We build positioning axes for one large maker of packaging machines, which presses our price at every yearly talk. Each axis needs a five-phase stepping motor with its own cable and a shaft at both ends: the front drives the axis, the rear takes a setting knob. The axes lie level, so nothing falls when the current is off. They run open loop from existing drivers, which chop rectified mains (325 V peak) and halve the current at standstill.

The motor bolts to a metal plate with a 36 mm bore and four M4 threads on a 50 mm square; the space behind the plate is 61 mm wide. Both shaft ends are 10 h7, 24 mm long from the mounting face and 21 mm behind the body, for hubs with set screws. The cable leaves at one side and ends in a 2 x 3 plug of 4.2 mm pitch. The machine's earth wire has an M4 ring.

The maker is a small-motor works with a press shop, foundry, machine shop, moulding, winding and assembly. Its suppliers cover forging, extrusion, sintering, gears, springs, magnets, electronics, cable and fasteners.

| Item | Target or limit |
|---|---|
| Volume, price | 20,000 a year, EUR 42 |
| Holding torque | 0.77 N m at 0.75 A a phase |
| Full step; stop error unloaded | 0.72°; ±4 arcmin |
| Working speed | 1,000 r/min |
| Radial load | 90 N at the front tip, or 270 N 20 mm behind it |
| Axial load | 20 N |
| Bearing life at these loads | 20,000 h |
| Body behind the plate, without rear shaft | 55 mm |
| Cable outlet above shaft axis | 45 mm |
| Mass with cable | 0.8 kg |
| Air; case | 50 °C; 100 °C at most |
| Insulation; protection | class B, earthed; IP20 |
| Cable | 400 mm or more; 40 N pull |

**Design reasoning**

**1. What the axis puts on the shaft**

I place the bearing centres 6 and 39 mm behind the mounting face, 33 mm apart. The 90 N at the tip acts 30 mm ahead of the front bearing. The rear bearing then carries 90 × 30/33 = 82 N and the front one 172 N. The 270 N load gives the same 2,700 N mm, but 352 N on the front bearing. The worst section is the 9.6 mm grinding undercut at the rear end of the front bearing's journal, at about 28 MPa in bending. The 10 mm shaft that the hubs fix is strong enough. The harder problem is the torque in a short body.

**2. 500 steps a turn, in one rotor section**

Five phases give ten full steps per rotor tooth, so 0.72° needs 50 teeth. A plain magnet rotor would need 100 poles, each 34.88π/100 = 1.1 mm wide, too narrow to push much flux across a gap. A rotor without a magnet leaves the whole field to 0.75 A. I take the hybrid: a ring magnet, magnetised along the shaft, between two toothed iron cores half a tooth apart.

The rotor is 34.88 mm across, with two 7.5 mm cores and a 1.5 mm magnet. The torque asks 0.77/0.01744 = 44 N at the rim, or 27 kPa over the cores' surface. That is high, and only a very small air gap gives it. A second rotor section would halve it but add 16.5 mm, giving 66 mm against the 55 allowed.

Both cores are alike, with a D-shaped bore. The flats of the shaft's two core seats stand 90° apart, which is 12.5 teeth, so the parts themselves set the half-tooth offset. The shaft is stainless 303, hardly magnetic; ordinary steel would short the magnet from core to core.

**3. Ten poles that do not pull together**

Ten poles stand 36° apart, exactly five tooth pitches. Left centred, all their teeth would line up at once. I shift the tooth groups by 4, 2, 0, −2 and −4 steps, twice round. Neighbouring poles are then 72 electrical degrees apart, and facing poles are alike, so their side pulls cancel. Each pole has four teeth of about 0.85 mm, 3.4 mm together, on a 4.4 mm neck. The yoke is 2.75 mm at the flats and carries half a pole's flux.

**4. Holding a gap of 0.06 mm**

Bore and rotor tolerances let the gap range from 0.06 to 0.071 mm. Centring the brackets on the stack's painted outside could cost a tenth of a millimetre, more than the whole gap. Instead each bearing boss ends in a 1.2 mm spigot that enters the honed 35 mm bore. Spigot and bearing pocket are turned in one chucking.

**5. Bearings inside the coil ends**

Bearings placed beyond the coil ends would lengthen the body to about 60 mm. Their bosses therefore stand inside the ring of coils. Two 6000 bearings (10 x 26 x 8 mm) sit against shaft shoulders 25 mm apart. A wave washer behind the rear one pushes the rotor forward with about 35 N (40 × 1.6/1.8), above the 20 N load. A harder push ends after 0.35 mm on a land in the rear bracket, while the rotor still has 0.35 mm to the spigot.

**6. The stack is the housing**

A 2 mm tube inside the 61 mm limit would leave 1.25 mm of yoke at the flats, and half a pole neck is 2.2 mm. So the stack stays exposed between two brackets, clamped by four M3 x 40 screws with 5 mm of thread. Notched corners leave about 4.7 mm round each M4 screw's axis, enough for a 9 mm washer.

The price settles the brackets. Milled from bar at perhaps ten minutes each and EUR 50 an hour, the pair would take EUR 17 of the 42. Die-cast A380 leaves only faces, seats and holes to machine.

**7. Mains voltage beside iron**

Each coil has 127 turns of 0.3 mm wire and 2.1 Ω. Four phases of two coils lose 4 × 0.75² × 4.2 = 9.5 W cold.

The rear insulator's 0.9 mm liners run right through the slots and stand 1.8 mm out in front. The front insulator lies on their ends, so the path from wire to iron at the joint is 1.8 + 0.9 = 2.7 mm. Both are PBT-GF30 V0. Their slits, at least 1.3 mm wide, let a needle wind the coils in place.

A ring-shaped board joins the 20 coil ends, which saves hand wiring. A clear cap covers the joints and leads.

**8. The cable**

The 7.2 mm cable lies between a cast lug and a moulded cover. Three ribs in the lug and two in the cover bite 0.6 mm into the sheath. A rubber saddle between the cover's ribs follows it as it settles. The outlet ends 40 mm above the axis. The earth core goes to a ring lug inside the rear bracket, and the machine's wire to an M4 screw on the lug.

**Making**

- Brackets: die-cast with 1° draft outside and 1.5 to 2.5° in the coil rooms, then turned, drilled and tapped.
- Sheets: 0.5 mm M400-50A, stamped and interlocked by half-sheared pegs; 40 for the stator, 15 for each core. The corners of slots and tooth gaps are R0.25.
- Shaft: turned, knurled for the cores, flats milled, journals ground.
- Insulators, cover and cap: injection moulded; the cap in polycarbonate.
- Board: 1 mm FR4. Bush and label: die-cut.
- Bought: bearings, N42SH magnet, wave washer, shim, screws, washers, earth lug, plug, contacts, cable and tie.

**Assembly and service**

1. Stack and cure the stator sheets, paint the outside and grind both ends bare.
2. Fit both insulators, wind the coils, glue on the board and solder the coil ends.
3. Varnish the winding, hone and wash the bore; solder the leads and glue on the cap.
4. Press the front core against the shaft's collar, add magnet and rear core, grind the rotor, then press on the bearings.
5. Fit earth lug, shim and wave washer in the rear bracket, then the stator.
6. Slide in the rotor unmagnetised, led by the bracket's 10.4 mm hole.
7. Fit the front bracket and tie screws, then magnetise.
8. Clamp the cable; fit earth terminal, label and plug; test.

The bearings are greased for life. The leads are soldered under a glued cap, so a damaged cable means a new motor.

**Check**

- Holding torque: to be tested. I estimate 0.77 N m at the widest gap, with no margin. A field calculation must confirm it before tooling; 5.4 mm of body length is left for a longer stack.
- Step: met, 360/(50 × 10) = 0.72°.
- Stop error, and torque at 1,000 r/min: to be tested.
- Radial load: met, 28 MPa before the undercut's notch effect; three times that, 84 MPa, is well below the fatigue strength of 303, about 240 MPa.
- Axial load: met, 35 N nominal preload, about 25 N at the worst tolerances.
- Bearing life: met for fatigue; (4,600/352)³ million turns, with a catalogue rating of 4.6 kN, is about 37,000 h at 1,000 r/min, against 20,000. The grease's life with the case at 100 °C is to be tested.
- Body length: met, 49.6 mm to the earth screw's head. Width: met, 60.1 mm over the label. Outlet: met, 40 mm.
- Mounting and shaft ends: met, 36 h8 pilot, holes on 50 mm; 10 h7, 24 and 21 mm long.
- Mass: met by estimate, about 0.7 kg: sheets 0.29, brackets 0.15, shaft and bearings 0.11, copper 0.06, the rest 0.09.
- Case temperature: to be tested. Hot copper loses about 12 W; air alone (0.019 m² at about 12 W/m²K) would leave the case just above 100 °C, so the motor relies on its plate, whose cooling must be asked of the buyer. Iron loss at speed comes on top, still to be worked out.
- Insulation: to be tested. Only 1.54 mm of air parts the coils from the front bracket's floor; 230 V mains asks at least 1.5 mm, which tolerances can undercut, so that floor must be cast deeper. Class B allows the winding 130 °C, also to be measured.
- IP20: met; the gap round the front shaft is at most 2.75 mm. There is no seal against dust or water.
- Cable length: met, about 440 mm. Pull: to be tested.
- Price: not costed, so EUR 42 stays open until the works' own parts and labour are costed and suppliers quote. The exposed stack, cast brackets, like cores and connection board serve it.
- Weak spots: the fits may take 0.04 mm of the 0.06 mm gap (whether magnetic side pull and the bearings' give fit in the rest must be calculated), and without current only a small detent torque holds the shaft.

design.py (build123d, millimetres) builds the pieces and their assembly, and ends with product, the parts list, where each made piece names the folder of its shop programs. Its other words: bodies: what moves as one, the first standing still; joins: how the copies of a body hold; joints: a tree, each at 0 in the pose drawn; flexible: thin and springy; cables: drawn only; order: each copy with the way it comes from, and how far; show: about six seconds of the product at work; stands: false if it is held, hung or bolted down; mounted: what a wall, door or bench holds; part_of: the larger machine; in_place: wound, tied or threaded where it sits; yearly: how many are made in a year; spec: the ratings, loads, sizes and flows of such a product; drives: what moves each axis; tools: tool points with their payload; tolerances: datums, sizes and fits that matter, by piece. Part 1 of 2:

FILE: design.py
"""Five-phase hybrid stepping motor: 60 mm frame, double shaft, 0.72 degree step, 0.77 N m at 0.75 A a phase."""
import functools
import math

from build123d import *


# The motor's own frame: Z along the shaft, 0 on the mounting face, and Y toward the cable.

# Body
FRAME = 60
FLAT_W = 37  # the flats between the corner notches
NOTCH = 21.3  # the notches' inner corner, from both centre lines
BLEND = 2.5
FLANGE_T = 7
FLANGE_R = 4
FRONT_L = 11
STACK_L = 20
BODY_L = 48.5
Z_STACK = -FRONT_L
Z_REAR = Z_STACK - STACK_L

# Mounting face: the 60 mm stepper standard, for four M4 screws
MOUNT_PITCH = 50
MOUNT_D = 4.5
PILOT_D = 36  # h8
PILOT_H = 1.5
RELIEF_W = 2.5
RELIEF_DEPTH = 0.3
DISH_D = 30
DISH_FLOOR_D = 26
DISH_Z = 0.6
FRONT_HOLE_D = 15.5

# Die castings
DRAFT = 1
CORE_DRAFT = 2.5
STOCK = 0.4  # on turned faces
CHAMFER = 0.3
ROOM_D = 55.6  # round the coil ends
BOSS_D = 35.8
FRONT_FLOOR = -3.5
REAR_FLOOR = -45
ROOT_R = 1.5
REAR_ROOT_R = 3.5
REAR_BOSS_DRAFT = 1.5  # leaves room for the cap
CORNER_R = 0.5
SPIGOT_H = 1.2  # each boss enters the stator's bore
SHOULDER_D = 21  # clears the bearing's inner ring
SHOULDER_H = 0.5
REAR_HOLE_D = 10.4  # guides the shaft before the rotor enters the stator
STOP_D = 13.8  # the land round it, behind the rear bearing's inner ring
CORED_MOUNT_D = 3.4
SLIP = 0.01  # taken off a diameter that slides into place

# Screws: ISO 7045 pan heads (head diameter, rim, height, crown diameter) and their holes
PAN_HEAD = {2.5: (5, 0.9, 2.1, 2.9), 3: (5.6, 1.1, 2.4, 3.2), 4: (8, 1.4, 3.1, 4.9)}
M2_5, M2_5_CORE, M2_5_CLEAR = 2.5, 2.05, 2.9
M3, M3_CORE, M3_CLEAR = 3, 2.5, 3.4
M4, M4_CORE = 4, 3.3
TIE_CIRCLE = 61
TIE_ANGLE = 60  # one beside each notch, like a pinwheel
TIE_L = 40
TIE_THREAD = 6.5
TIE_DRILLED = 8
RECESS_R = 5
RECESS_DEPTH = 2.5

# Cable lug and outlet cover
LUG_W = 30
LUG_TOP = 39.5
LUG_SHOULDER = 37.5
LUG_R = 3
PAD_W = 19
PAD_T = 6.5
PAD_STEP = 0.4
LUG_T = 4.5
EAR_T = 4
Z_CABLE = -38  # the lug's face, and the cable's axis
COVER_T = 6.5
NECK_R = 9.5
NECK_EDGE = 0.8
COLLAR_D = 10
COLLAR_H = 0.5
EAR_PITCH = 24
EAR_Y = 35
EAR_RECESS = 3.4
COVER_SCREW_L = 8
CABLE_D = 7.2
CABLE_HOLE = 7.4
CHAMBER_R = 7.5
LEAD_SLOT = 10
SHEATH_END = 30.5
GRIP_Y, GRIP_PITCH = 35.7, 2.7  # three ribs in the lug's groove; the cover has the outer two, and the bush between them
GRIP_BITE, GRIP_TIP, GRIP_ROOT = 0.6, 0.8, 1.4  # into the sheath, all round; widths of a rib
BUSH_H, BUSH_BITE = 3, 0.7  # its bore is so much too small
TERMINAL_X = 6.5  # the outer protective-earth terminal, M4
TERMINAL_SCREW_L = 8
EARTH_R = 22.2  # the inner earth stud
EARTH_ANGLE = 170
EARTH_BOSS_D = 6.5
EARTH_BOSS_H = 0.5
EARTH_SCREW_L = 5

# Laminations: 50 rotor teeth; ten poles of four teeth, facing poles alike
SHEET = 0.5
STATOR_SHEETS = round(STACK_L / SHEET)  # the die counts sheets to length, and the stack's ends are ground parallel, to 20 +-0.05
HALF_SHEETS = 15  # each rotor core is pressed to 7.5 +0.1 -0.2
PEG_D, PEG_H = 2, 0.25  # half-sheared pegs interlock the sheets; their bare flanks earth each sheet to the next
PEG_PRESS = 0.02
STATOR_PEG_ANGLE = 30  # on the tie screws' circle
BORE_D = 35
AIR_GAP = 0.06
ROTOR_D = BORE_D - 2 * AIR_GAP
ROTOR_TEETH = 50
TOOTH_PITCH = 360 / ROTOR_TEETH
TOOTH_GAP, TOOTH_H, TOOTH_FLANK = 1.35, 0.8, 25  # the teeth widen toward their roots, which saturate later
POLES, PHASES = 10, 5
POLE_PITCH = 360 / POLES
POLE_0 = 180
POLE_TEETH = 4
POLE_SHIFT = (4, 2, 0, -2, -4)  # each phase's teeth off their pole's centre, in full steps: 72 electrical degrees from pole to pole, all round
STEP = TOOTH_PITCH / (2 * PHASES)
POLE_W = 4.4
SHOE_BACK = 19.6
SHOE_TIP = 19.2
YOKE_D = 54.5
PUNCH_R = SHEET / 2
MARK_D = 1.5  # a notch underneath that shows which way the stack lies
MARK_X = 8
SEAT_D = 12.5
SEAT_FLAT = 5.6  # from the axis; a rotor sheet is symmetric about its flat, so it fits either way up
CORE_TURN = 90  # between the flats of the shaft's two seats: twelve and a half teeth
PRESS = 0.05  # the knurled seats over the sheets' bore, and half of it on the flats
JIG_CIRCLE, JIG_D = 24, 2  # four holes for the die's pilots, with the pegs between them
MAGNET_D, MAGNET_BORE, MAGNET_T = 31, 14, 1.5
HALF_L = HALF_SHEETS * SHEET
ROTOR_L = 2 * HALF_L + MAGNET_T
ROTOR_GAP = 0.4  # to the front spigot; behind, 0.7 is twice the rotor's travel to its stop
Z_ROTOR = Z_STACK - SPIGOT_H - ROTOR_GAP

# Shaft and bearings (6000-2Z)
SHAFT_D = 10  # h7 at the ends
JOURNAL_D = SHAFT_D + 0.004  # the middle of k5, tight in the bearings
FRONT_SHAFT = 24
REAR_SHAFT = 21
FLAT_L = 20
FLAT_DEPTH = 0.5
TIP_CHAMFER = 0.4
CENTRE_D = 2.5
MIDDLE_D, MIDDLE_L = MAGNET_BORE - 0.1, MAGNET_T - 0.1  # the collar between the seats: stops the front core and centres the magnet, which stops the rear core
LEAD_IN_D = SEAT_D - 0.1  # leads each core onto its seat, and is the bearing's shoulder
UNDERCUT_W, UNDERCUT_DEPTH = 1.1, 0.2  # for the grinding wheel, at both ends of each journal
BEARING_D, BEARING_W = 26, 8
JOURNAL_L = BEARING_W - CHAMFER
BEARING_SPAN = 25  # between the shaft's shoulders
INNER_RING_D, OUTER_RING_BORE = 15.1, 15.7
BALL_CIRCLE, BALL_D = 18, 4.8
WAVE_D, WAVE_BORE, WAVE_T, WAVE_H = 25.6, 21.4, 0.3, 1.6  # sold as 3.2 high when free and 40 N at 1.4: 35 N and 1130 MPa as fitted, against 20 N of axial load
WAVE_TRAVEL = 0.35  # a hard push on the shaft ends on the rear bracket's land, at 42 N and 1380 MPa in the washer
WAVE_PRESS = 0.2  # its preload is drawn as this overlap with the bearing's outer ring
SHIM_D, SHIM_BORE, SHIM_T = 25.6, 20, 0.5  # a steel seat for the wave washer
Z_FRONT_POCKET = -2
Z_FRONT_SHOULDER = Z_FRONT_POCKET - BEARING_W
Z_REAR_SHOULDER = Z_FRONT_SHOULDER - BEARING_SPAN
Z_REAR_BEARING = Z_REAR_SHOULDER - BEARING_W
Z_STOP = Z_REAR_BEARING - WAVE_TRAVEL
Z_REAR_POCKET = Z_REAR_BEARING - WAVE_H - SHIM_T
Z_MIDDLE = Z_ROTOR - HALF_L
Z_REAR_TIP = -BODY_L - REAR_SHAFT

# Winding, board and cap; heights count from the stack's face
LINER = 0.9
LINER_PLAY, TIP_PLAY = 0.05, 0.25  # to the iron, at the liners' roots and, with their draft, at their ends
LINER_OUT = 1.8  # the liners run right through the stack and stand out of it: 2.7 of creepage from wire to iron through their joint with the front insulator
LINER_L = STACK_L + LINER_OUT
MOULD_DRAFT = 0.5
RIM, RIM_H = 1, 4.7
MOUTH_W = 1.3  # for the winding needle, which keeps 1.5 between the full coils
SHUT_OFF = 3
LEDGE_ANGLES, LEDGE_IN = (54, 126, 270), 25  # ribs under the board's edge
KEY_W, KEY_H = 1.1, 2  # on the lowest rib: clocks the board and the cap
COPPER_D, WIRE_D, WIRE_PITCH = 0.3, 0.325, 0.326  # bare, over its enamel, and as laid
LAYER_TURNS = (15, 14, 14, 14, 14, 14, 14, 13, 7.5, 7.5)  # the outer layers keep off the yoke and the next coil: 127 turns and 2.1 ohm, all ten coils wound the same way
PHASE_AMPS, BUS_VOLTS = 0.75, 325  # the driver chops rectified mains
COIL_W = POLE_W + 2 * (LINER + TIP_PLAY)  # inside
COIL_L = LINER_L + 2 * LINER
COIL_R = LINER
COIL_BUILD = (len(LAYER_TURNS) - 1) * WIRE_PITCH + WIRE_D
COIL_START = (COIL_R - COIL_L / 2, -(COIL_W + WIRE_D) / 2, WIRE_D / 2)
COIL_H = WIRE_D + (4 * LAYER_TURNS[0] - 1) * WIRE_PITCH / 4
COIL_IN = SHOE_BACK + LINER + TIP_PLAY  # wound from the yoke's side, with both ends toward the board
COIL_OUT = COIL_IN + COIL_H
BOARD_D, BOARD_BORE, BOARD_T = 52.5, 39.2, 1  # the rear insulator's rim rises round its edge
PAD_R = 24.2  # the ring of solder pads
PAD_ANGLE, WIRE_NOTCH_ANGLE = 6, 12  # to each side of a pole
WIRE_NOTCH_W, WIRE_NOTCH_DEPTH = 1.2, 0.8
COIL_HOLE, LEAD_HOLE = 0.7, 1
LEAD_ANGLES = (-54, 162, 18, 234, 90)  # the pentagon's corners in turn, for plug pins 1 to 5
LEAD_D = 1.4  # AWG 22
LEAD_H = 7  # over the coil ends and under the cap
LEAD_FAN = 10  # the cores spread by this angle over the board's edge
CAP_D, CAP_WALL, CAP_H = 54.2, 1, 3.2
SKIRT_D, SKIRT_L = BOARD_BORE - 0.3, 2  # centres the cap in the board's bore, and stands between the copper and the bearing boss

# Plug: Mini-Fit Jr. receptacle, 2 x 3 at 4.2 mm
PLUG_PITCH = 4.2
PLUG_W, PLUG_H, PLUG_BACK = 13.8, 9.6, 10
SILO, SILO_L, SILO_KEY, SILO_MOUTH = 3.6, 9.6, 0.9, 2.5
LATCH_W, LATCH_T, LATCH_GAP = 3.4, 1.1, 2
CONTACT, CONTACT_L, LANCE = 2.1, 14.5, 0.35
PLUG_AT = (-17, 57, PLUG_H / 2)
PLUG_FAN = 26  # the sheath ends so far behind the body's face
CORE_COLOURS = ("blue", "red", "orange", "green", "black", "yellow")  # the last is the earth core, green and yellow
CABLE_RUN = [(-42.5, 2, 83.5), (-54, 6.5, 91), (-67, 14, 89.5), (-78, 22.5, 85.5), (-88, 30.5, 78), (-93, 36.5, 66), (-92, 43, 52.5), (-84, 47.5, 41.5), (-74.5, 52.5, 31.5), (-67, 62, 22),
             (-57, 70.5, 14.5), (-43, 73.5, 11), (-29.5, 70, 13.5), (-20, 61, 21.5), (-18, 51, 31.5), (-23.5, 43, 42.5), (-34.5, 39.5, 51.5), (-47, 37, 58.5), (-58.5, 32, 67), (-67.5, 24, 75),
             (-81, 19.5, 79.5), (-95, 21, 77), (-105, 26, 67.5), (-107, 33.5, 55), (-100, 41, 45), (-89, 45.5, 36.5), (-79.5, 48, 25.5), (-69.5, 51, 15), (-57, 55, 7.5)]
STRAP_AT, STRAP_ACROSS, STRAP_ALONG = (-89.5, 45.5, 41.5), (3, 1, 3), (8, 3, -9)

# Small bought parts and the label
RING_LUG_D, RING_LUG_T, RING_LUG_L, BARREL_D, BARREL_L = 5.5, 0.6, 9, 2.6, 4
LOCK_WASHER = {3: (5.6, 1), 4: (7, 1.2)}  # DIN 7980: diameter and section
PLAIN_WASHER = (9, 4.3, 0.8)  # ISO 7089 M4
STRAP_W, STRAP_T, STRAP_HEAD = 3.6, 1.2, (6.4, 6.2, 4.6)
LABEL_W, LABEL_H, LABEL_T, LABEL_R = 30, 16, 0.1, 1.5

BASE = (Align.CENTER, Align.CENTER, Align.MIN)


def lean(depth, angle):
    return abs(depth) * math.tan(math.radians(angle))


def polar(radius, angle):
    return radius * math.cos(math.radians(angle)), radius * math.sin(math.radians(angle))


def spun(point, angle):
    return tuple(Vector(point).rotate(Axis.Z, angle))[:2]


OUTLINE_POINTS = [spun(p, 90 * k) for k in range(4) for p in ((FRAME / 2, FLAT_W / 2), (NOTCH, NOTCH), (FLAT_W / 2, FRAME / 2))]
TIE_POINTS = [polar(TIE_CIRCLE / 2, TIE_ANGLE + 90 * k) for k in range(4)]
EAR_POINTS = [(-EAR_PITCH / 2, EAR_Y), (EAR_PITCH / 2, EAR_Y)]
STATOR_PEGS = [polar(TIE_CIRCLE / 2, STATOR_PEG_ANGLE + 90 * k) for k in range(4)]
ROTOR_PEGS = [polar(JIG_CIRCLE / 2, 45 + 90 * k) for k in range(4)]
EARTH_POINT = polar(EARTH_R, EARTH_ANGLE)
Z_EARTH = REAR_FLOOR + EARTH_BOSS_H
POLE_ANGLES = [POLE_0 + POLE_PITCH * k for k in range(POLES)]


def section(*points):
    """A half section through the axis, from points (radius, z) or (radius, z, fillet)."""
    with BuildSketch(Plane.XZ) as half:
        with BuildLine():
            Polyline(*[p[:2] for p in points], close=True)
        make_face()
        for r, z, radius in (p for p in points if len(p) > 2):
            fillet(half.vertices().sort_by_distance((r, z, 0))[0], radius)
    return half.sketch


def body_outline(z=0):
    """The square with its four corners notched for the mounting screws."""
    with BuildSketch(Plane.XY.offset(z)) as outline:
        Polygon(*OUTLINE_POINTS, align=None)
        fillet(outline.vertices(), BLEND)
    return outline.sketch


def lug_outline(z, foot):
    """The outline that the cable lug and the outlet cover share, down to the height foot."""
    side = [(LUG_W / 2, foot), (LUG_W / 2, LUG_SHOULDER), (PAD_W / 2, LUG_TOP - PAD_STEP), (PAD_W / 2, LUG_TOP)]
    with BuildSketch(Plane.XY.offset(z)) as outline:
        Polygon(*side, *[(-x, y) for x, y in reversed(side)], align=None)
        fillet(outline.vertices().group_by(Axis.Y)[1], LUG_R)
    return outline.sketch


def cable_plane(y):
    """Square to the cable where it leaves the motor; its y points to the rear."""
    return Plane((0, y, Z_CABLE), x_dir=(1, 0, 0), z_dir=(0, 1, 0))


CABLE_AXIS = Axis((0, 0, Z_CABLE), (0, 1, 0))
CHAMBER_TOP = GRIP_Y + GRIP_PITCH - GRIP_ROOT / 2


def grip_rib(k):
    """Points (radius, y) over rib k of the cable's grip: -1, 0 or 1, from the inside out."""
    y, root, tip = GRIP_Y + k * GRIP_PITCH, CABLE_HOLE / 2, CABLE_D / 2 - GRIP_BITE
    return [(root, y - GRIP_ROOT / 2), (tip, y - GRIP_TIP / 2), (tip, y + GRIP_TIP / 2), (root, y + GRIP_ROOT / 2)]


def cable_way(*points):
    """Half section of the cable's way, through points (radius, y) and out of the collar."""
    with BuildSketch(Plane.XY.offset(Z_CABLE)) as way:
        Polygon((0, points[0][1]), *points, (CABLE_HOLE / 2, FRAME), (0, FRAME), align=None)
    return way.sketch


def coil_room(mouth, floor, root, boss_draft):
    """Section of the ring-shaped room round a bracket's bearing boss."""
    deep = floor - mouth
    return section((BOSS_D / 2, mouth), (BOSS_D / 2 + lean(deep, boss_draft), floor, ROOT_R), (ROOM_D / 2 - lean(deep, CORE_DRAFT), floor, root), (ROOM_D / 2, mouth))


def turned_seat(face, way, pocket, hole, through):
    """What the lathe takes from a bracket's stator side, which looks along way: face and spigot; pocket and shaft hole."""
    tip, out = face + way * SPIGOT_H, face + way * 2 * SPIGOT_H
    spigot, bore, foot = (BORE_D - SLIP) / 2, BEARING_D / 2, face - way * RELIEF_DEPTH
    return section((FRAME, face), (BOSS_D / 2 + 1, face), (BOSS_D / 2 + 1, foot), (spigot, foot), (spigot, tip - way * CHAMFER), (spigot - CHAMFER, tip), (bore + CHAMFER, tip), (bore, tip - way * CHAMFER),
                   (bore, pocket), (hole / 2, pocket), (hole / 2, through), (0, through), (0, out), (FRAME, out))


@functools.cache
def front_casting():
    face, seat, tip = STOCK, Z_STACK - STOCK, Z_STACK - SPIGOT_H - STOCK
    pilot, pocket, floor = PILOT_D / 2 + STOCK, BEARING_D / 2 - STOCK, Z_FRONT_POCKET - STOCK
    top, hole, relief = PILOT_H + STOCK, FRONT_HOLE_D / 2, Z_FRONT_POCKET + SHOULDER_H
    with BuildPart() as casting:
        with BuildSketch(Plane.XY.offset(face)):
            RectangleRounded(FRAME, FRAME, FLANGE_R)
        extrude(amount=-(FLANGE_T + face), taper=DRAFT)
        extrude(body_outline(face), amount=seat - face, taper=DRAFT)
        revolve(section((0, face), (pilot, face), (pilot - lean(PILOT_H, CORE_DRAFT), top), (0, top)), Axis.Z)
        revolve(section((0, seat), (BOSS_D / 2, seat), (BOSS_D / 2 - lean(SPIGOT_H, CORE_DRAFT), tip), (0, tip)), Axis.Z)
        revolve(coil_room(seat, FRONT_FLOOR, ROOT_R, CORE_DRAFT), Axis.Z, mode=Mode.SUBTRACT)
        # the dish in the pilot, the shaft hole and the cored bearing pocket
        revolve(section((0, top), (DISH_D / 2 + STOCK, top), (DISH_D / 2, PILOT_H), (DISH_FLOOR_D / 2, DISH_Z, 2 * ROOT_R), (hole - lean(DISH_Z - relief, CORE_DRAFT), DISH_Z), (hole, relief),
                        (SHOULDER_D / 2 - SHOULDER_H, relief), (SHOULDER_D / 2, Z_FRONT_POCKET), (SHOULDER_D / 2 + STOCK, floor), (pocket - lean(tip - floor, CORE_DRAFT), floor, 2 * STOCK), (pocket, tip), (0, tip)), Axis.Z, mode=Mode.SUBTRACT)
        with BuildSketch(Plane.XY.offset(face)):
            with GridLocations(MOUNT_PITCH, MOUNT_PITCH, 2, 2):
                Circle(CORED_MOUNT_D / 2)
        extrude(amount=-(FLANGE_T + face), taper=-CORE_DRAFT, mode=Mode.SUBTRACT)
    return casting.part


@functools.cache
def make_front_bracket():
    pilot, out = PILOT_D / 2, 2 * PILOT_H
    with BuildPart() as bracket:
        add(front_casting())
        revolve(turned_seat(Z_STACK, -1, Z_FRONT_POCKET, SHOULDER_D - 2 * STOCK, Z_FRONT_POCKET - STOCK / 2), Axis.Z, mode=Mode.SUBTRACT)
        # mounting face, pilot and the relief at its foot
        revolve(section((FRAME, 0), (pilot + RELIEF_W, 0), (pilot + RELIEF_W, -RELIEF_DEPTH), (pilot, -RELIEF_DEPTH), (pilot, PILOT_H - CHAMFER), (pilot - CHAMFER, PILOT_H),
                        (0, PILOT_H), (0, out), (FRAME, out)), Axis.Z, mode=Mode.SUBTRACT)
        with GridLocations(MOUNT_PITCH, MOUNT_PITCH, 2, 2):
            Hole(MOUNT_D / 2, FLANGE_T)
        with Locations(*[(x, y, Z_STACK) for x, y in TIE_POINTS]):  # M3 for the tie screws
            Cylinder(M3 / 2, TIE_THREAD, align=BASE, mode=Mode.SUBTRACT)
            Cylinder(M3_CORE / 2, TIE_DRILLED, align=BASE, mode=Mode.SUBTRACT)
            with Locations((0, 0, TIE_DRILLED)):
                Cone(M3_CORE / 2, 0, 0.3 * M3_CORE, align=BASE, mode=Mode.SUBTRACT)
    return bracket.part


@functools.cache
def rear_casting():
    seat, tip = Z_REAR + STOCK, Z_REAR + SPIGOT_H + STOCK
    pocket, floor, hole = BEARING_D / 2 - STOCK, Z_REAR_POCKET + STOCK, REAR_HOLE_D / 2 - STOCK
    land, stop = STOP_D / 2 + STOCK, Z_STOP + STOCK
    wall = FRAME / 2 - lean(seat - Z_CABLE, DRAFT)
    with BuildPart() as casting:
        extrude(body_outline(seat), amount=-BODY_L - seat, taper=DRAFT)
        revolve(section((0, seat), (BOSS_D / 2, seat), (BOSS_D / 2 - lean(SPIGOT_H, CORE_DRAFT), tip), (0, tip)), Axis.Z)
        # the cable lug: ears, the thicker middle, and half of the collar
        extrude(lug_outline(Z_CABLE, ROOM_D / 2), amount=-LUG_T, taper=DRAFT)
        with BuildSketch(Plane.XY.offset(Z_CABLE)):
            with Locations((0, LUG_TOP)):
                Rectangle(PAD_W, LUG_TOP - ROOM_D / 2, align=(Align.CENTER, Align.MAX))
        extrude(amount=-PAD_T, taper=DRAFT)
        foot = [e for e in casting.edges() if Z_CABLE > e.center().Z > Z_CABLE - PAD_T - CORNER_R and abs(e.center().X) < LUG_W / 2 and abs(e.center().Y - wall) < CORNER_R]
        fillet(foot, CORNER_R)
        with BuildSketch(cable_plane(LUG_TOP - COLLAR_H)):
            Circle(COLLAR_D / 2)
            split(bisect_by=Plane.XZ, keep=Keep.BOTTOM)
        extrude(amount=2 * COLLAR_H)
        # the wall under the cover leans the other way, with the die half that forms the lug's face
        with BuildSketch(Plane.YZ):
            Polygon((wall, Z_CABLE), (FRAME, Z_CABLE), (FRAME, seat), (wall - lean(seat - Z_CABLE, DRAFT), seat), align=None)
        extrude(amount=LUG_W / 2, both=True, mode=Mode.SUBTRACT)
        revolve(coil_room(seat, REAR_FLOOR, REAR_ROOT_R, REAR_BOSS_DRAFT), Axis.Z, mode=Mode.SUBTRACT)
        with BuildSketch(Plane.XY.offset(Z_EARTH)):
            with Locations(EARTH_POINT):
                Circle(EARTH_BOSS_D / 2)
        extrude(amount=-2 * EARTH_BOSS_H, taper=-4 * CORE_DRAFT)
        # the cored bearing pocket, with its land and the shaft hole
        revolve(section((0, tip), (pocket, tip), (pocket - lean(tip - floor, CORE_DRAFT), floor, 2 * STOCK), (land + lean(stop - floor, 4 * CORE_DRAFT), floor, 2 * STOCK), (land, stop), (hole, stop),
                        (hole - lean(BODY_L + stop, CORE_DRAFT), -BODY_L), (0, -BODY_L)), Axis.Z, mode=Mode.SUBTRACT)
        # the way of the leads: a notch in the wall, and a ribbed groove up the lug
        with BuildSketch(Plane.XY.offset(Z_CABLE)):
            with Locations((0, ROOM_D / 2)):
                Rectangle(LEAD_SLOT, LEAD_SLOT)
        extrude(amount=seat - Z_CABLE, taper=-SHUT_OFF, mode=Mode.SUBTRACT)
        revolve(cable_way((CABLE_HOLE / 2, EARTH_R), *grip_rib(-1), *grip_rib(0), *grip_rib(1)), CABLE_AXIS, mode=Mode.SUBTRACT)
        with BuildPart(mode=Mode.PRIVATE) as recess:  # for a tie screw's head
            revolve(section((0, 0), (RECESS_R + lean(RECESS_DEPTH, CORE_DRAFT), 0), (RECESS_R, RECESS_DEPTH, CORNER_R), (0, RECESS_DEPTH)), Axis.Z)
        with Locations(*[(x, y, -BODY_L) for x, y in TIE_POINTS]):
            add(recess.part, mode=Mode.SUBTRACT)
    return casting.part


@functools.cache
def make_rear_bracket():
    with BuildPart() as bracket:
        add(rear_casting())
        revolve(turned_seat(Z_REAR, 1, Z_STOP, REAR_HOLE_D, -FRAME), Axis.Z, mode=Mode.SUBTRACT)
        revolve(section((0, Z_STOP), (REAR_HOLE_D / 2 + CHAMFER, Z_STOP), (0, Z_STOP - REAR_HOLE_D / 2 - CHAMFER)), Axis.Z, mode=Mode.SUBTRACT)  # lead-in for the shaft
        with BuildSketch(Plane.XY.offset(Z_STOP)):  # the groove for shim and wave washer
            Circle(WAVE_D / 2 + 0.1)
            Circle(STOP_D / 2, mode=Mode.SUBTRACT)
        extrude(amount=Z_REAR_POCKET - Z_STOP, mode=Mode.SUBTRACT)
        with Locations(*TIE_POINTS):
            Hole(M3_CLEAR / 2, BODY_L)
        with Locations(*EAR_POINTS):  # M2.5 for the cover
            Hole(M2_5 / 2, BODY_L)
        with Locations((TERMINAL_X, EAR_Y)):  # M4 earth terminal
            Hole(M4 / 2, BODY_L)
        with Locations(EARTH_POINT):  # M3 for the earth lug
            Hole(M3 / 2, BODY_L)
    return bracket.part


@functools.cache
def make_outlet_cover():
    with BuildPart() as cover:
        extrude(lug_outline(Z_CABLE, FRAME / 2), amount=NECK_R + CHAMFER, taper=DRAFT)
        with BuildSketch(cable_plane(0)) as plan:  # seen along the cable: a plate and a round neck
            Rectangle(2 * LUG_W, 2 * COVER_T)
            Circle(NECK_R)
            fillet(plan.vertices().filter_by_position(Axis.X, -NECK_R, NECK_R), BLEND)
        extrude(amount=FRAME, mode=Mode.INTERSECT)
        with BuildSketch(Plane.XY.offset(Z_CABLE + EAR_T)):  # round-bottomed seats for the screw heads
            with Locations(*[(x, y - EAR_RECESS) for x, y in EAR_POINTS]):
                SlotOverall(LUG_W, 2 * EAR_RECESS, rotation=90, align=(Align.MIN, Align.CENTER))
        extrude(amount=NECK_R, taper=-DRAFT, mode=Mode.SUBTRACT)
        neck = [e for e in cover.edges() if e.center().Y > CHAMBER_TOP and e.center().Z > Z_CABLE + COVER_T - 0.01 and abs(e.center().X) < NECK_R]
        fillet(neck, NECK_EDGE)
        with BuildSketch(cable_plane(LUG_TOP - COLLAR_H)):
            Circle(COLLAR_D / 2)
            split(bisect_by=Plane.XZ, keep=Keep.TOP)
        extrude(amount=2 * COLLAR_H)
        # two ribs grip the cable; below them it is open to the motor, and between them lies the bush
        inner, side = grip_rib(-1), lean(CHAMBER_R - CABLE_HOLE / 2, 2 * DRAFT)
        revolve(cable_way((CHAMBER_R, ROOM_D / 2), (CHAMBER_R, inner[0][1] - side), *inner, (CHAMBER_R, inner[-1][1] + side), (CHAMBER_R, CHAMBER_TOP - side), *grip_rib(1)), CABLE_AXIS, mode=Mode.SUBTRACT)
        with BuildSketch(Plane.XY.offset(Z_CABLE + EAR_T)):
            with Locations(*EAR_POINTS):
                Circle(M2_5_CLEAR / 2)
        extrude(amount=-EAR_T, taper=-MOULD_DRAFT, mode=Mode.SUBTRACT)
    return cover.part


def make_cable_bush():
    """A saddle cut from rubber sheet: it presses the sheath onto the lug's middle rib, and follows it as it settles."""
    with BuildPart() as bush:
        with BuildSketch():
            Circle(CHAMBER_R)
            Circle(CABLE_D / 2 - BUSH_BITE, mode=Mode.SUBTRACT)
            split(bisect_by=Plane.XZ)
        extrude(amount=BUSH_H)
    return bush.part


def pole_teeth(k):
    """The angles of the teeth of pole k."""
    return [POLE_ANGLES[k] + POLE_SHIFT[k % PHASES] * STEP + (t - (POLE_TEETH - 1) / 2) * TOOTH_PITCH for t in range(POLE_TEETH)]


def gap_points(radius, way, angle):
    """The gap between two teeth whose tips lie on radius, and whose roots lie outward (way 1) or inward (-1): the punch's four corners."""
    return [spun((radius + way * depth, side * way * (TOOTH_GAP / 2 - depth * math.tan(math.radians(TOOTH_FLANK)))), angle) for depth, side in ((-SHEET, -1), (TOOTH_H, -1), (TOOTH_H, 1), (-SHEET, 1))]


def tooth_gaps(radius, way, angles):
    with BuildSketch() as gap:
        Polygon(*gap_points(radius, way, 0), align=None)
        fillet(gap.vertices(), PUNCH_R)
    return [Rot(0, 0, a) * gap.face() for a in angles]


def slot_points(k, reach):
    """The slot that follows pole k, from the radius reach inside the bore: mouth, shoes, pole flanks and the middle of the yoke."""
    half_tooth = TOOTH_PITCH / 2 - math.degrees(TOOTH_GAP / BORE_D)
    flank = math.sqrt(YOKE_D**2 - POLE_W**2) / 2
    sides = []
    for pole, edge, way in ((POLE_ANGLES[k], pole_teeth(k)[-1] + half_tooth, 1), (POLE_ANGLES[k] + POLE_PITCH, pole_teeth((k + 1) % POLES)[0] - half_tooth, -1)):
        sides.append([polar(reach, edge), polar(SHOE_TIP, edge), *[spun((r, way * POLE_W / 2), pole) for r in (SHOE_BACK, flank)]])
    return [*sides[0], polar(YOKE_D / 2, POLE_ANGLES[k] + POLE_PITCH / 2), *reversed(sides[1])]


GAP_ANGLES = [a + TOOTH_PITCH / 2 for k in range(POLES) for a in pole_teeth(k)[:-1]]


def interlocked(outline, pegs):
    """A sheet with a peg above and a pit below at each of the points."""
    with BuildPart() as sheet:
        extrude(outline, amount=SHEET)
        with Locations(*pegs):
            Cylinder((PEG_D - PEG_PRESS) / 2, PEG_H, align=BASE, mode=Mode.SUBTRACT)
            with Locations((0, 0, SHEET)):
                Cylinder(PEG_D / 2, PEG_H, align=BASE)
    return sheet.part


def pierced(outline, pegs):
    """The sheet that ends a stack: it takes the pegs in holes, and leaves the face flat."""
    with BuildPart() as sheet:
        extrude(outline, amount=SHEET)
        with Locations(*pegs):
            Hole((PEG_D - PEG_PRESS) / 2)
    return sheet.part


@functools.cache
def stator_outline():
    with BuildSketch() as outline:
        add(body_outline())
        Circle(BORE_D / 2, mode=Mode.SUBTRACT)
        with BuildLine() as slots:
            for k in range(POLES):
                p = slot_points(k, BORE_D / 2 - 1)
                ThreePointArc(*p[3:6])
                Polyline(*p[5:], *p[:4])
        add([Face(w) for w in Wire.combine(slots.edges())], mode=Mode.SUBTRACT)
        fillet([v for v in outline.vertices() if BORE_D / 2 + 0.1 < Vector(v).length < YOKE_D / 2 + 0.1], PUNCH_R)
        add(tooth_gaps(BORE_D / 2, 1, GAP_ANGLES), mode=Mode.SUBTRACT)
        with Locations(*TIE_POINTS):
            Circle(M3_CLEAR / 2, mode=Mode.SUBTRACT)
        with Locations((MARK_X, -FRAME / 2)):
            Circle(MARK_D / 2, mode=Mode.SUBTRACT)
    return outline.sketch


@functools.cache
def make_stator_lamination():
    return interlocked(stator_outline(), STATOR_PEGS)


def make_stator_end_lamination():
    return pierced(stator_outline(), STATOR_PEGS)


ROTOR_GAP_ANGLES = [TOOTH_PITCH * (k + 0.5) for k in range(ROTOR_TEETH)]


@functools.cache
def rotor_outline():
    with BuildSketch() as outline:
        Circle(ROTOR_D / 2)
        add(tooth_gaps(ROTOR_D / 2, -1, ROTOR_GAP_ANGLES), mode=Mode.SUBTRACT)
        with BuildSketch(mode=Mode.SUBTRACT):
            Circle(SEAT_D / 2)
            split(bisect_by=Plane.XZ.offset(-SEAT_FLAT))
        with PolarLocations(JIG_CIRCLE / 2, 4):
            Circle(JIG_D / 2, mode=Mode.SUBTRACT)
    return outline.sketch


@functools.cache
def make_rotor_lamination():
    return interlocked(rotor_outline(), ROTOR_PEGS)


@functools.cache
def make_rotor_end_lamination():
    """Its chamfer leads the rotor into the stator's bore."""
    rim = ROTOR_D / 2
    with BuildPart() as sheet:
        add(pierced(rotor_outline(), ROTOR_PEGS))
        revolve(section((rim + SHEET, -CHAMFER), (rim + SHEET, SHEET), (rim - CHAMFER, SHEET)), Axis.Z, mode=Mode.SUBTRACT)
    return sheet.part


def winding_band(inset):
    """The ring between the pole shoes and the yoke, inset from the iron."""
    with BuildSketch() as band:
        Circle(YOKE_D / 2 - inset)
        RegularPolygon(SHOE_BACK + inset, POLES, major_radius=False, rotation=POLE_PITCH / 2, mode=Mode.SUBTRACT)
    return band.sketch


def slot_outlines(inset):
    """The ten winding slots, inset from the iron."""
    with BuildSketch() as slots:
        add(winding_band(inset))
        with PolarLocations(SHOE_BACK, POLES):
            Rectangle(YOKE_D / 2, POLE_W + 2 * inset, mode=Mode.SUBTRACT)
    return slots.sketch


def facing_out(radius, angles):
    """Upright planes round the axis, each looking outward."""
    return [Plane((*polar(radius, a), 0), x_dir=(*polar(1, a + 90), 0), z_dir=(*polar(1, a), 0)) for a in angles]


def coil_former(play, high):
    """Two rims of that height on z = 0, and a round-edged bridge between them over each pole."""
    with BuildPart() as former:
        extrude(winding_band(play + LINER - RIM), amount=high, taper=MOULD_DRAFT)
        extrude(winding_band(play + LINER), amount=high, taper=-MOULD_DRAFT, mode=Mode.SUBTRACT)
        with BuildSketch(*facing_out(SHOE_BACK + play + LINER / 2, POLE_ANGLES)):
            SlotOverall(POLE_W + 2 * (play + LINER), 2 * LINER)
            split(bisect_by=Plane.XZ, keep=Keep.BOTTOM)
        extrude(amount=YOKE_D / 2 - SHOE_BACK - 2 * play - LINER)
    return former.part


def needle_slits(low, high):
    """Between the poles' shoes, for the winding needle; they cut the walls square."""
    deep = 3 * LINER
    wide = MOUTH_W / 2 + lean(deep, POLE_PITCH / 2)
    with BuildPart() as slits:
        with BuildSketch(Plane.XY.offset(low)):
            with PolarLocations(SHOE_BACK + LINER / 2, POLES, start_angle=POLE_PITCH / 2):
                Polygon((0, -MOUTH_W / 2), (deep, -wide), (deep, wide), (0, MOUTH_W / 2), align=None)
        extrude(amount=high - low, taper=-SHUT_OFF)
    return slits.part


@functools.cache
def make_front_slot_insulator():
    """It lies on the liners' ends, z = 0; two ribs under each bridge reach between them and stand on the pole."""
    with BuildPart() as insulator:
        add(coil_former(TIP_PLAY, RIM_H))
        add(needle_slits(0, RIM_H), mode=Mode.SUBTRACT)
        with BuildSketch():
            with PolarLocations(SHOE_BACK + TIP_PLAY, POLES):
                with GridLocations(0, POLE_W + TIP_PLAY - LINER, 1, 2):
                    Rectangle(YOKE_D / 2 - SHOE_BACK - 3 * TIP_PLAY, LINER, align=(Align.MIN, Align.CENTER))
        extrude(amount=-LINER_OUT, taper=MOULD_DRAFT)
    return insulator.part


@functools.cache
def make_rear_slot_insulator():
    """It lies on the stack's face, z = 0, with ten slot liners below; its outer rim centres the board, which rests on the inner rim and three ribs."""
    back = YOKE_D / 2 - LINER + LINER_PLAY
    with BuildPart() as insulator:
        add(coil_former(LINER_PLAY, RIM_H + BOARD_T))
        extrude(slot_outlines(LINER_PLAY), amount=-LINER_L, taper=MOULD_DRAFT)
        extrude(slot_outlines(LINER_PLAY + LINER), amount=-LINER_L, taper=MOULD_DRAFT, mode=Mode.SUBTRACT)
        add(needle_slits(-LINER_L, RIM_H + BOARD_T), mode=Mode.SUBTRACT)
        with Locations((0, 0, RIM_H)):
            Cylinder(LEDGE_IN, BOARD_T, align=BASE, mode=Mode.SUBTRACT)
        with BuildSketch(Plane.XY.offset(RIM_H)):
            with Locations(*[Location(polar(LEDGE_IN, a), a) for a in LEDGE_ANGLES]):
                Rectangle(back - LEDGE_IN, KEY_W, align=(Align.MIN, Align.CENTER))
        extrude(amount=-(LINER_L + RIM_H), taper=-MOULD_DRAFT)
        with BuildSketch(Plane.XY.offset(RIM_H)):
            with Locations((0, -LEDGE_IN)):
                Rectangle(KEY_W, back - LEDGE_IN, align=(Align.CENTER, Align.MAX))
        extrude(amount=KEY_H, taper=MOULD_DRAFT)
    return insulator.part


def coil_quarters():
    """The wire's way round its pole, a straight and a corner at a time: (length, radius, rise). The last corner of a layer climbs onto the next."""
    sides = (COIL_L - 2 * COIL_R, COIL_W - 2 * COIL_R)
    for layer, turns in enumerate(LAYER_TURNS):
        radius = COIL_R + WIRE_D / 2 + layer * WIRE_PITCH
        for k in range(round(4 * turns) - 1):
            yield sides[k % 2], radius, WIRE_PITCH / 4 * (-1) ** layer
        if layer < len(LAYER_TURNS) - 1:
            yield sides[1] + WIRE_PITCH, radius, 0


@functools.cache
def make_coil():
    at, way, path = Vector(COIL_START), Vector(1, 0, 0), []
    for length, radius, rise in coil_quarters():
        turned, corner = way.rotate(Axis.Z, 90), at + way * length
        end = corner + (way + turned) * radius + (0, 0, rise)
        middle = (corner + end + (way - turned) * (math.sqrt(2 * radius**2 + rise**2 / 2) - radius)) / 2  # two arcs meet here without a kink
        path += [Edge.make_line(at, corner), Edge.make_tangent_arc(corner, way, middle), Edge.make_tangent_arc(end, -turned, middle)]
        at, way = end, turned
    with BuildPart() as coil:
        with BuildSketch(Plane(COIL_START, z_dir=(1, 0, 0))):
            Circle(WIRE_D / 2)
        sweep(path=Wire(path), clean=False)
    return coil.part


def board_outline():
    """A ring with a notch for each coil end, and one for the insulator's key."""
    with BuildSketch() as outline:
        Circle(BOARD_D / 2)
        Circle(BOARD_BORE / 2, mode=Mode.SUBTRACT)
        for way in (-1, 1):
            with PolarLocations(BOARD_D / 2, POLES, start_angle=way * WIRE_NOTCH_ANGLE):
                SlotOverall(2 * WIRE_NOTCH_DEPTH, WIRE_NOTCH_W, mode=Mode.SUBTRACT)
        with Locations((0, -BOARD_D / 2)):
            SlotOverall(BOARD_D - 2 * LEDGE_IN + KEY_W / 2, KEY_W + 0.3, rotation=90, mode=Mode.SUBTRACT)
    return outline.sketch


def make_connection_board():
    with BuildPart() as board:
        extrude(board_outline(), amount=BOARD_T)
        for way in (-1, 1):
            with PolarLocations(PAD_R, POLES, start_angle=way * PAD_ANGLE):
                Hole(COIL_HOLE / 2)
        with Locations(*[polar(PAD_R, a) for a in LEAD_ANGLES]):
            Hole(LEAD_HOLE / 2)
    return board.part


def cap_notches():
    """Where the leads come in, and where the insulator's key stands."""
    with BuildPart() as notches:
        for y, wide, high in ((BOARD_D / 2, LEAD_SLOT + 2, CAP_H - CAP_WALL), (-BOARD_D / 2, KEY_W + 0.4, KEY_H - BOARD_T + 0.2)):
            with BuildSketch():
                with Locations((0, y)):
                    Rectangle(wide, LEAD_SLOT / 2)
            extrude(amount=high, taper=SHUT_OFF)
    return notches.part


def make_insulating_cap():
    """The outer wall stands on the insulator's rim, z = 0, and the skirt reaches through the board."""
    outer, skirt, ceiling = CAP_D / 2, SKIRT_D / 2, CAP_H - CAP_WALL
    inner, bore, side = outer - CAP_WALL, skirt - CAP_WALL, lean(SKIRT_L + ceiling, DRAFT)
    with BuildPart() as cap:
        revolve(section((inner, 0), (outer, 0), (outer - lean(CAP_H, DRAFT), CAP_H, 1.5 * CAP_WALL), (bore + lean(SKIRT_L + CAP_H, DRAFT), CAP_H, CAP_WALL), (bore, -SKIRT_L), (skirt - CHAMFER, -SKIRT_L), (skirt, CHAMFER - SKIRT_L),
                        (skirt + side, ceiling, CAP_WALL / 4), (inner - lean(ceiling, DRAFT), ceiling, CAP_WALL / 2)), Axis.Z)
        add(cap_notches(), mode=Mode.SUBTRACT)
    return cap.part


def seat_points(shoulder, rotor, collar):
    """One side of the shaft's middle, as (radius, z): bearing shoulder, lead-in, and the core's seat up to the collar."""
    way, neck, seat = math.copysign(1, shoulder - collar), LEAD_IN_D / 2, (SEAT_D + PRESS) / 2
    return [(neck - CHAMFER, shoulder), (neck, shoulder - way * CHAMFER), (neck, rotor + way * 2 * CHAMFER), (seat, rotor + way * CHAMFER), (seat, collar)]


def journal_points(shoulder, way):
    """From the shaft's end, which lies along way, to a bearing's shoulder: a journal between two undercuts."""
    journal, root, outer, inner = JOURNAL_D / 2, JOURNAL_D / 2 - UNDERCUT_DEPTH, shoulder + way * JOURNAL_L, shoulder + way * UNDERCUT_W
    return [((SHAFT_D - SLIP) / 2, outer + way * UNDERCUT_W), (root, outer + way * UNDERCUT_W), (root, outer), (journal, outer), (journal, inner), (root, inner), (root, shoulder)]


def make_shaft():
    end, collar, z_back = (SHAFT_D - SLIP) / 2, MIDDLE_D / 2, Z_MIDDLE - MIDDLE_L
    centre, deep = CENTRE_D / 2, lean(CENTRE_D / 2, 60)
    with BuildPart() as shaft:
        revolve(section((0, FRONT_SHAFT - deep), (centre, FRONT_SHAFT), (end - TIP_CHAMFER, FRONT_SHAFT), (end, FRONT_SHAFT - TIP_CHAMFER), *journal_points(Z_FRONT_SHOULDER, 1),
                        *seat_points(Z_FRONT_SHOULDER, Z_ROTOR, Z_MIDDLE), (collar, Z_MIDDLE), (collar, z_back + CHAMFER), (collar - CHAMFER, z_back), *reversed(seat_points(Z_REAR_SHOULDER, Z_ROTOR - ROTOR_L, z_back)),
                        *reversed(journal_points(Z_REAR_SHOULDER, -1)), (end, Z_REAR_TIP + TIP_CHAMFER), (end - TIP_CHAMFER, Z_REAR_TIP), (centre, Z_REAR_TIP), (0, Z_REAR_TIP + deep)), Axis.Z)
        with Locations((0, SHAFT_D / 2, FRONT_SHAFT), (0, SHAFT_D / 2, Z_REAR_TIP)):  # flats for the set screws of a hub
            Box(SHAFT_D, 2 * FLAT_DEPTH, 2 * FLAT_L, mode=Mode.SUBTRACT)
        for turn, z0, z1 in ((0, Z_MIDDLE, Z_FRONT_SHOULDER), (CORE_TURN, Z_REAR_SHOULDER, z_back)):  # a flat for each core: they set the half tooth between the two
            with Locations(Rot(0, 0, turn) * Pos(0, SEAT_FLAT + PRESS / 2, z0)):
                Box(SEAT_D, SEAT_D, z1 - z0, align=(Align.CENTER, Align.MIN, Align.MIN), mode=Mode.SUBTRACT)
    return shaft.part


def make_rating_label():
    with BuildPart() as label:
        with BuildSketch():
            RectangleRounded(LABEL_W, LABEL_H, LABEL_R)
        extrude(amount=LABEL_T)
    return label.part


# Bought parts


def washer(outside, bore, thickness):
    with BuildPart() as ring:
        Cylinder(outside / 2, thickness, align=BASE)
        Hole(bore / 2)
    return ring.part


def make_magnet():
    return washer(MAGNET_D, MAGNET_BORE, MAGNET_T)


def make_shim():
    return washer(SHIM_D, SHIM_BORE, SHIM_T)


def make_plain_washer():
    return washer(*PLAIN_WASHER)


def make_inner_ring():
    with BuildPart() as ring:
        add(washer(INNER_RING_D, SHAFT_D, BEARING_W))
        with Locations((0, 0, BEARING_W / 2)):  # the raceway
            Torus(BALL_CIRCLE / 2, BALL_D / 2 + 0.02, mode=Mode.SUBTRACT)
    return ring.part


def make_outer_ring():
    with BuildPart() as ring:
        add(washer(BEARING_D, OUTER_RING_BORE, BEARING_W))
        chamfer(ring.edges().filter_by(GeomType.CIRCLE).group_by(Edge.radius)[-1], CHAMFER)
        with Locations((0, 0, BEARING_W / 2)):
            Torus(BALL_CIRCLE / 2, BALL_D / 2)
    return ring.part


def make_wave_washer():
    wave = (WAVE_H + WAVE_PRESS - WAVE_T) / 2
    rims = [Edge.make_spline([(*polar(d / 2, a), wave + polar(wave, 3 * a)[0]) for a in range(0, 360, 10)], periodic=True) for d in (WAVE_BORE, WAVE_D)]
    with BuildPart() as spring:
        extrude(Face.make_surface_from_curves(*rims), amount=WAVE_T, dir=(0, 0, 1))
    return spring.part


def make_lock_washer(d):
    outside, side = LOCK_WASHER[d]
    with BuildPart() as ring:
        add(washer(outside, d + 0.1, side))
        with Locations(Location((outside / 2, 0, side / 2), (30, 0, 0))):
            Box(outside, side / 5, 4 * side, mode=Mode.SUBTRACT)
    return ring.part


@functools.cache
def make_screw(d, length):
    """ISO 7045, with its cross recess."""
    head, rim, high, crown = PAN_HEAD[d]
    point = 0.12 * d
    with BuildPart() as screw:
        with BuildSketch(Plane.XZ):
            with BuildLine():
                Polyline((crown / 2, high), (0, high), (0, -length), (d / 2 - point, -length), (d / 2, point - length), (d / 2, 0), (head / 2, 0), (head / 2, rim))
                RadiusArc((head / 2, rim), (crown / 2, high), -d / 2)
            make_face()
        revolve(axis=Axis.Z)
        with BuildSketch(Plane.XZ, Plane.YZ):
            Polygon((-d / 2, high), (-d / 6, rim / 2), (d / 6, rim / 2), (d / 2, high), align=None)
        extrude(amount=d / 9, both=True, mode=Mode.SUBTRACT)
    return screw.part


def make_earth_lug():
    with BuildPart() as lug:
        with BuildSketch():
            Circle(RING_LUG_D / 2)
            Rectangle(RING_LUG_L - BARREL_L / 2, BARREL_D / 2, align=(Align.MIN, Align.CENTER))
            Circle(M3 / 2 + 0.1, mode=Mode.SUBTRACT)
        extrude(amount=RING_LUG_T)
        with BuildSketch(Plane.YZ.offset(RING_LUG_L)):
            with Locations((0, BARREL_D / 2)):
                Circle(BARREL_D / 2)
                Circle(LEAD_D / 2, mode=Mode.SUBTRACT)
        extrude(amount=-BARREL_L)
    return lug.part


PLUG_POINTS = [(PLUG_PITCH * column, PLUG_PITCH * row) for row in (-0.5, 0.5) for column in (-1, 0, 1)]  # circuits 1 to 6; 4 to 6 are the latch's row
KEYED_CIRCUITS = (2, 3, 4)


def make_plug_housing():
    """The silos point along +Z from the body's face, and the latch lies on +Y."""
    top, neck = PLUG_H / 2, CONTACT + 0.1
    with BuildPart() as plug:
        Box(PLUG_W, PLUG_H, PLUG_BACK, align=(Align.CENTER, Align.CENTER, Align.MAX))
        with BuildSketch() as silos:
            with Locations(*PLUG_POINTS):
                Rectangle(SILO, SILO)
            keyed = [silos.faces().sort_by_distance((*PLUG_POINTS[k - 1], 0))[0] for k in KEYED_CIRCUITS]
            chamfer([v for f in keyed for v in f.vertices().group_by(Axis.Y)[0]], SILO_KEY)
        extrude(amount=SILO_L)
        with BuildSketch(Plane.YZ):  # the latch rocks on its post; its hook has a ramp
            with Locations((top, -3)):
                Rectangle(LATCH_GAP, LATCH_T, align=(Align.MIN, Align.CENTER))
            under, over = top + LATCH_GAP, top + LATCH_GAP + LATCH_T
            Polygon((under, -9), (over + 0.6, -9), (over + 0.6, -7), (over, -6), (over, 6), (under + 0.4, 6), (top + 0.6, 4.2), (top + 0.6, 3.6), (under, 3.6), align=None)
        extrude(amount=LATCH_W / 2, both=True)
        with Locations((-LATCH_W / 2 - 0.9, top, -6.5), (LATCH_W / 2 + 0.9, top, -6.5)):  # ribs that guard it
            Box(0.8, 2 * LATCH_T, 7)
        with Locations(*PLUG_POINTS):  # each cavity: wire room, neck, the pocket that the lances spring into, mouth
            for z0, z1, across, high in ((-PLUG_BACK, -1.5, SILO - 0.4, SILO - 0.4), (-1.5, 0, neck, neck), (0, SILO_L - 0.8, neck + 2 * LANCE, neck), (0, SILO_L, CONTACT - 0.3, CONTACT - 0.3)):
                with Locations((0, 0, z0)):
                    Box(across, high, z1 - z0, align=BASE, mode=Mode.SUBTRACT)
        with BuildSketch(Plane.XY.offset(SILO_L)):  # a funnel for each pin
            with Locations(*PLUG_POINTS):
                Rectangle(SILO_MOUTH, SILO_MOUTH)
        extrude(amount=-0.7, taper=30, mode=Mode.SUBTRACT)
    return plug.part


def make_socket_contact():
    """A box socket with two lances that end at z = 0, and the crimp barrel behind."""
    front = SILO_L - 0.9
    with BuildPart() as contact:
        with Locations((0, 0, -1)):
            Box(CONTACT, CONTACT, front + 1, align=BASE)
        with BuildSketch(Plane.XZ):
            Polygon((-CONTACT / 2 - LANCE, 0), (CONTACT / 2 + LANCE, 0), (CONTACT / 2, 2.5), (-CONTACT / 2, 2.5), align=None)
        extrude(amount=CONTACT / 4, both=True)
        with Locations((0, 0, front - CONTACT_L)):
            Cylinder(CONTACT / 2 - 0.1, CONTACT_L - front, align=BASE)
            Cylinder(LEAD_D / 2, BARREL_L, align=BASE, mode=Mode.SUBTRACT)
        with Locations((0, 0, -0.5)):
            Box(CONTACT - 0.5, CONTACT - 0.5, SILO_L, align=BASE, mode=Mode.SUBTRACT)
    return contact.part


def make_cable_tie():
    """Drawn tight round two turns of the cable, which run along Z."""
    long, wide, high = STRAP_HEAD
    with BuildPart() as tie:
        with BuildSketch():
            SlotOverall(2 * CABLE_D + 0.4 + 2 * STRAP_T, CABLE_D + 0.2 + 2 * STRAP_T)
            SlotOverall(2 * CABLE_D + 0.4, CABLE_D + 0.2, mode=Mode.SUBTRACT)
        extrude(amount=STRAP_W / 2, both=True)
        with Locations((-CABLE_D / 2 - STRAP_T / 2, (CABLE_D + high) / 2 + 0.1, 0)):
            Box(long, high, wide)
            Box(2 * STRAP_T, high, STRAP_W, mode=Mode.SUBTRACT)
    return tie.part

# Places
MOTOR = Location(Plane((0, 0, FRAME / 2), x_dir=(0, 1, 0), z_dir=(1, 0, 0)))
REARWARD = Rot(0, 180, 0)
COIL_END = MOTOR * Pos(0, 0, Z_REAR) * REARWARD  # on the stack's rear face, looking back
EARTH = MOTOR * Pos(*EARTH_POINT, Z_EARTH) * Rot(0, 0, EARTH_ANGLE - 105)
TERMINAL = MOTOR * Pos(TERMINAL_X, EAR_Y, Z_CABLE - PAD_T) * REARWARD
PLUG = Location(Plane(PLUG_AT, x_dir=(0, 1, 0), z_dir=(1, 0, 0)))
STRAP = Location(Plane(STRAP_AT, x_dir=STRAP_ACROSS, z_dir=STRAP_ALONG))
CORES = (MOTOR * Pos(0, 0, Z_MIDDLE), MOTOR * Pos(0, 0, Z_MIDDLE - MAGNET_T) * Rot(0, 0, CORE_TURN) * REARWARD)  # two alike, from the magnet outward
COIL_PLACES = [Pos(0, 0, Z_REAR + LINER_L / 2) * Rot(0, 0, a) * Pos(COIL_OUT, 0, 0) * Rot(0, -90, 0) for a in POLE_ANGLES]
BEARING_Z = (Z_FRONT_SHOULDER, Z_REAR_BEARING)

if __name__ == "__main__":
    inner_ring, outer_ring, contact = make_inner_ring(), make_outer_ring(), make_socket_contact()
    assembly = Compound(children=[
        MOTOR * make_rear_bracket(),  # Rear bracket-1
        MOTOR * make_front_bracket(),  # Front bracket-1
        *[MOTOR * Pos(0, 0, Z_REAR + k * SHEET) * make_stator_lamination() for k in range(STATOR_SHEETS - 1)],  # Stator lamination
        MOTOR * Pos(0, 0, Z_STACK - SHEET) * make_stator_end_lamination(),  # Stator end lamination-1
        COIL_END * make_rear_slot_insulator(),  # Rear slot insulator-1
        MOTOR * Pos(0, 0, Z_STACK + LINER_OUT) * make_front_slot_insulator(),  # Front slot insulator-1
        *[MOTOR * place * make_coil() for place in COIL_PLACES],  # Coil
        COIL_END * Pos(0, 0, RIM_H) * make_connection_board(),  # Connection board-1
        COIL_END * Pos(0, 0, RIM_H + BOARD_T) * make_insulating_cap(),  # Insulating cap-1
        MOTOR * make_shaft(),  # Shaft-1
        *[core * Pos(0, 0, k * SHEET) * make_rotor_lamination() for core in CORES for k in range(HALF_SHEETS - 1)],  # Rotor lamination
        *[core * Pos(0, 0, HALF_L - SHEET) * make_rotor_end_lamination() for core in CORES],  # Rotor end lamination
        MOTOR * Pos(0, 0, Z_MIDDLE - MAGNET_T) * make_magnet(),  # Rotor magnet-1
        *[MOTOR * Pos(0, 0, z) * inner_ring for z in BEARING_Z],  # Bearing inner ring
        *[MOTOR * Pos(0, 0, z) * outer_ring for z in BEARING_Z],  # Bearing outer ring
        MOTOR * Pos(0, 0, Z_REAR_POCKET + SHIM_T) * make_wave_washer(),  # Wave washer-1
        MOTOR * Pos(0, 0, Z_REAR_POCKET) * make_shim(),  # Shim-1
        *[MOTOR * Pos(x, y, RECESS_DEPTH - BODY_L) * REARWARD * make_screw(M3, TIE_L) for x, y in TIE_POINTS],  # Tie screw
        MOTOR * make_outlet_cover(),  # Outlet cover-1
        MOTOR * Location(cable_plane(GRIP_Y - BUSH_H / 2)) * make_cable_bush(),  # Cable bush-1
        *[MOTOR * Pos(x, y, Z_CABLE + EAR_T) * make_screw(M2_5, COVER_SCREW_L) for x, y in EAR_POINTS],  # Cover screw
        EARTH * make_earth_lug(),  # Earth lug-1
        EARTH * Pos(0, 0, RING_LUG_T) * make_lock_washer(M3),  # Earth lock washer-1
        EARTH * Pos(0, 0, RING_LUG_T + LOCK_WASHER[M3][1]) * make_screw(M3, EARTH_SCREW_L),  # Earth screw-1
        TERMINAL * make_plain_washer(),  # Terminal washer-1
        TERMINAL * Pos(0, 0, PLAIN_WASHER[2]) * make_lock_washer(M4),  # Terminal lock washer-1
        TERMINAL * Pos(0, 0, PLAIN_WASHER[2] + LOCK_WASHER[M4][1]) * make_screw(M4, TERMINAL_SCREW_L),  # Earth terminal screw-1
        MOTOR * Pos(FRAME / 2, 0, Z_STACK - STACK_L / 2) * Rot(0, 90, 90) * make_rating_label(),  # Rating label-1
        PLUG * make_plug_housing(),  # Plug housing-1
        *[PLUG * Pos(x, y, 0) * contact for x, y in PLUG_POINTS],  # Socket contact
        STRAP * make_cable_tie(),  # Cable tie-1
    ])


def names(piece, count, first=1):
    return [f"{piece}-{k}" for k in range(first, first + count)]


def through(place, *stations):
    """Cable points on the fixed body, from (point, direction) in the frame of place."""
    return [["stator", [round(v, 2) for v in (place * Pos(point)).position], [round(v, 3) for v in (place * Pos(way)).position - place.position]] for point, way in stations]


def round_the_ring(radius, angle, way, height=LEAD_H):
    return (*polar(radius, angle), height), (*polar(way, angle + 90), 0)


def core_start(k):
    """Where the cores leave the sheath inside the cover, in the order of their pads; those for the far pads lie inside, so none cross. The last is the earth core."""
    x, h = ((1.1, 0.5), (2.2, -0.6), (0, -0.6), (-2.2, -0.6), (-1.1, 0.5), (0, 2.1))[k]
    return (x, SHEATH_END + 0.5, Z_REAR - Z_CABLE + h), (0, -1, 0)


def phase_lead(k):
    """From the sheath, in through the cap's notch and round the board to its pad."""
    angle = LEAD_ANGLES[k]
    way, start = math.copysign(1, angle - 90), core_start(sorted(LEAD_ANGLES).index(angle))
    pad = (*polar(PAD_R, angle), RIM_H + BOARD_T + LEAD_D / 2)
    if angle == 90:
        return through(COIL_END, start, (pad, (0, -1, -0.1)))
    lane, x = (PAD_R - 3.6, 1.5) if abs(angle - 90) > 90 else (PAD_R - 2, 3.1)
    ring = [round_the_ring(lane, 90 + way * a, way) for a in range(30, abs(angle - 90) - 20, 20)]
    return through(COIL_END, start, ((-way * x, BOARD_D / 2, LEAD_H), (*polar(1, -90 - way * LEAD_FAN), 0)), *ring, (pad, (*polar(way, angle + 90 - way * 25), -0.1)))


def earth_core():
    """One short bow behind the cap, well below the spigot and short of the screw's head: the stator is held aside while the lug is screwed down, and this core would be the last to tear."""
    barrel = COIL_END.inverse() * EARTH
    end, back = (barrel * Pos(RING_LUG_L - BARREL_L / 2, 0, BARREL_D / 2)).position, -Plane(barrel).x_dir
    bow = ((0.3, ROOM_D / 2 - 1, RIM_H + BOARD_T + CAP_H + 1), (0.15, -1, 0.25)), round_the_ring(EARTH_R - 1.2, 68, -1, end.Z - 0.5)
    return through(COIL_END, core_start(5), *bow, (end, back))


def coil_ends(k):
    """The start and the finish of the coil on pole k: from its end turns, up through the board's notches and over to their pads."""
    pole = MOTOR * Pos(0, 0, Z_REAR) * Rot(0, 0, POLE_ANGLES[k]) * Rot(180, 0, 0)  # x outward, z to the rear
    over, top, last = COIL_R + COIL_BUILD + WIRE_D, RIM_H + BOARD_T, COIL_OUT - WIRE_D / 2 - sum(rise for *_, rise in coil_quarters())
    start = [((COIL_OUT - WIRE_D / 2, (COIL_W + WIRE_D) / 2, 0), (0, 0, 1)), ((COIL_OUT - WIRE_D / 2, COIL_W / 2, 2 * COIL_R), (0, 0, 1)), ((COIL_OUT - WIRE_D / 2, COIL_W / 2 + COIL_R, over - COIL_R), (0, 1, 1))]
    finish = [((last, COIL_R - COIL_W / 2, over - 1.5 * WIRE_D), (0, -0.5, 0.5)), ((last, -COIL_W / 2, over - WIRE_D / 2), (0, -1, 0))]
    for lead, side in ((start, 1), (finish, -1)):
        notch, pad = Vector(polar(BOARD_D / 2 - WIRE_NOTCH_DEPTH / 2, side * WIRE_NOTCH_ANGLE)), Vector(polar(PAD_R, side * PAD_ANGLE))
        yield through(pole, *lead, (notch + (0, 0, top - BOARD_T / 2), (0, 0, 1)), (pad + (0, 0, top + WIRE_D / 2), (pad - notch).normalized() - (0, 0, 0.5)))


def plug_core(x, y):
    return through(PLUG, ((0.4 * x, 0.6 * y, -PLUG_FAN), (0, 0, 1)), ((x, y, -PLUG_BACK), (0, 0, 1)), ((x, y, SILO_L - CONTACT_L), (0, 0, 1)))


def sheath():
    first, last = through(MOTOR, ((0, SHEATH_END, Z_CABLE), (0, 1, 0)), ((0, LUG_TOP + COLLAR_H, Z_CABLE), (0, 1, 0))), through(PLUG, ((0, 0, -PLUG_FAN), (0, 0, 1)))
    run = [Vector(p) for p in (first[1][1], *CABLE_RUN, last[0][1])]
    return first + through(Location(), *[(b, (c - a).normalized()) for a, b, c in zip(run, run[1:], run[2:])]) + last


STATOR_SHEET_NAMES = [*names("Stator lamination", STATOR_SHEETS - 1), "Stator end lamination-1"]  # from the rear
FRONT_CORE, REAR_CORE = ([*names("Rotor lamination", HALF_SHEETS - 1, 1 + k * (HALF_SHEETS - 1)), f"Rotor end lamination-{k + 1}"] for k in (0, 1))  # from the magnet outward
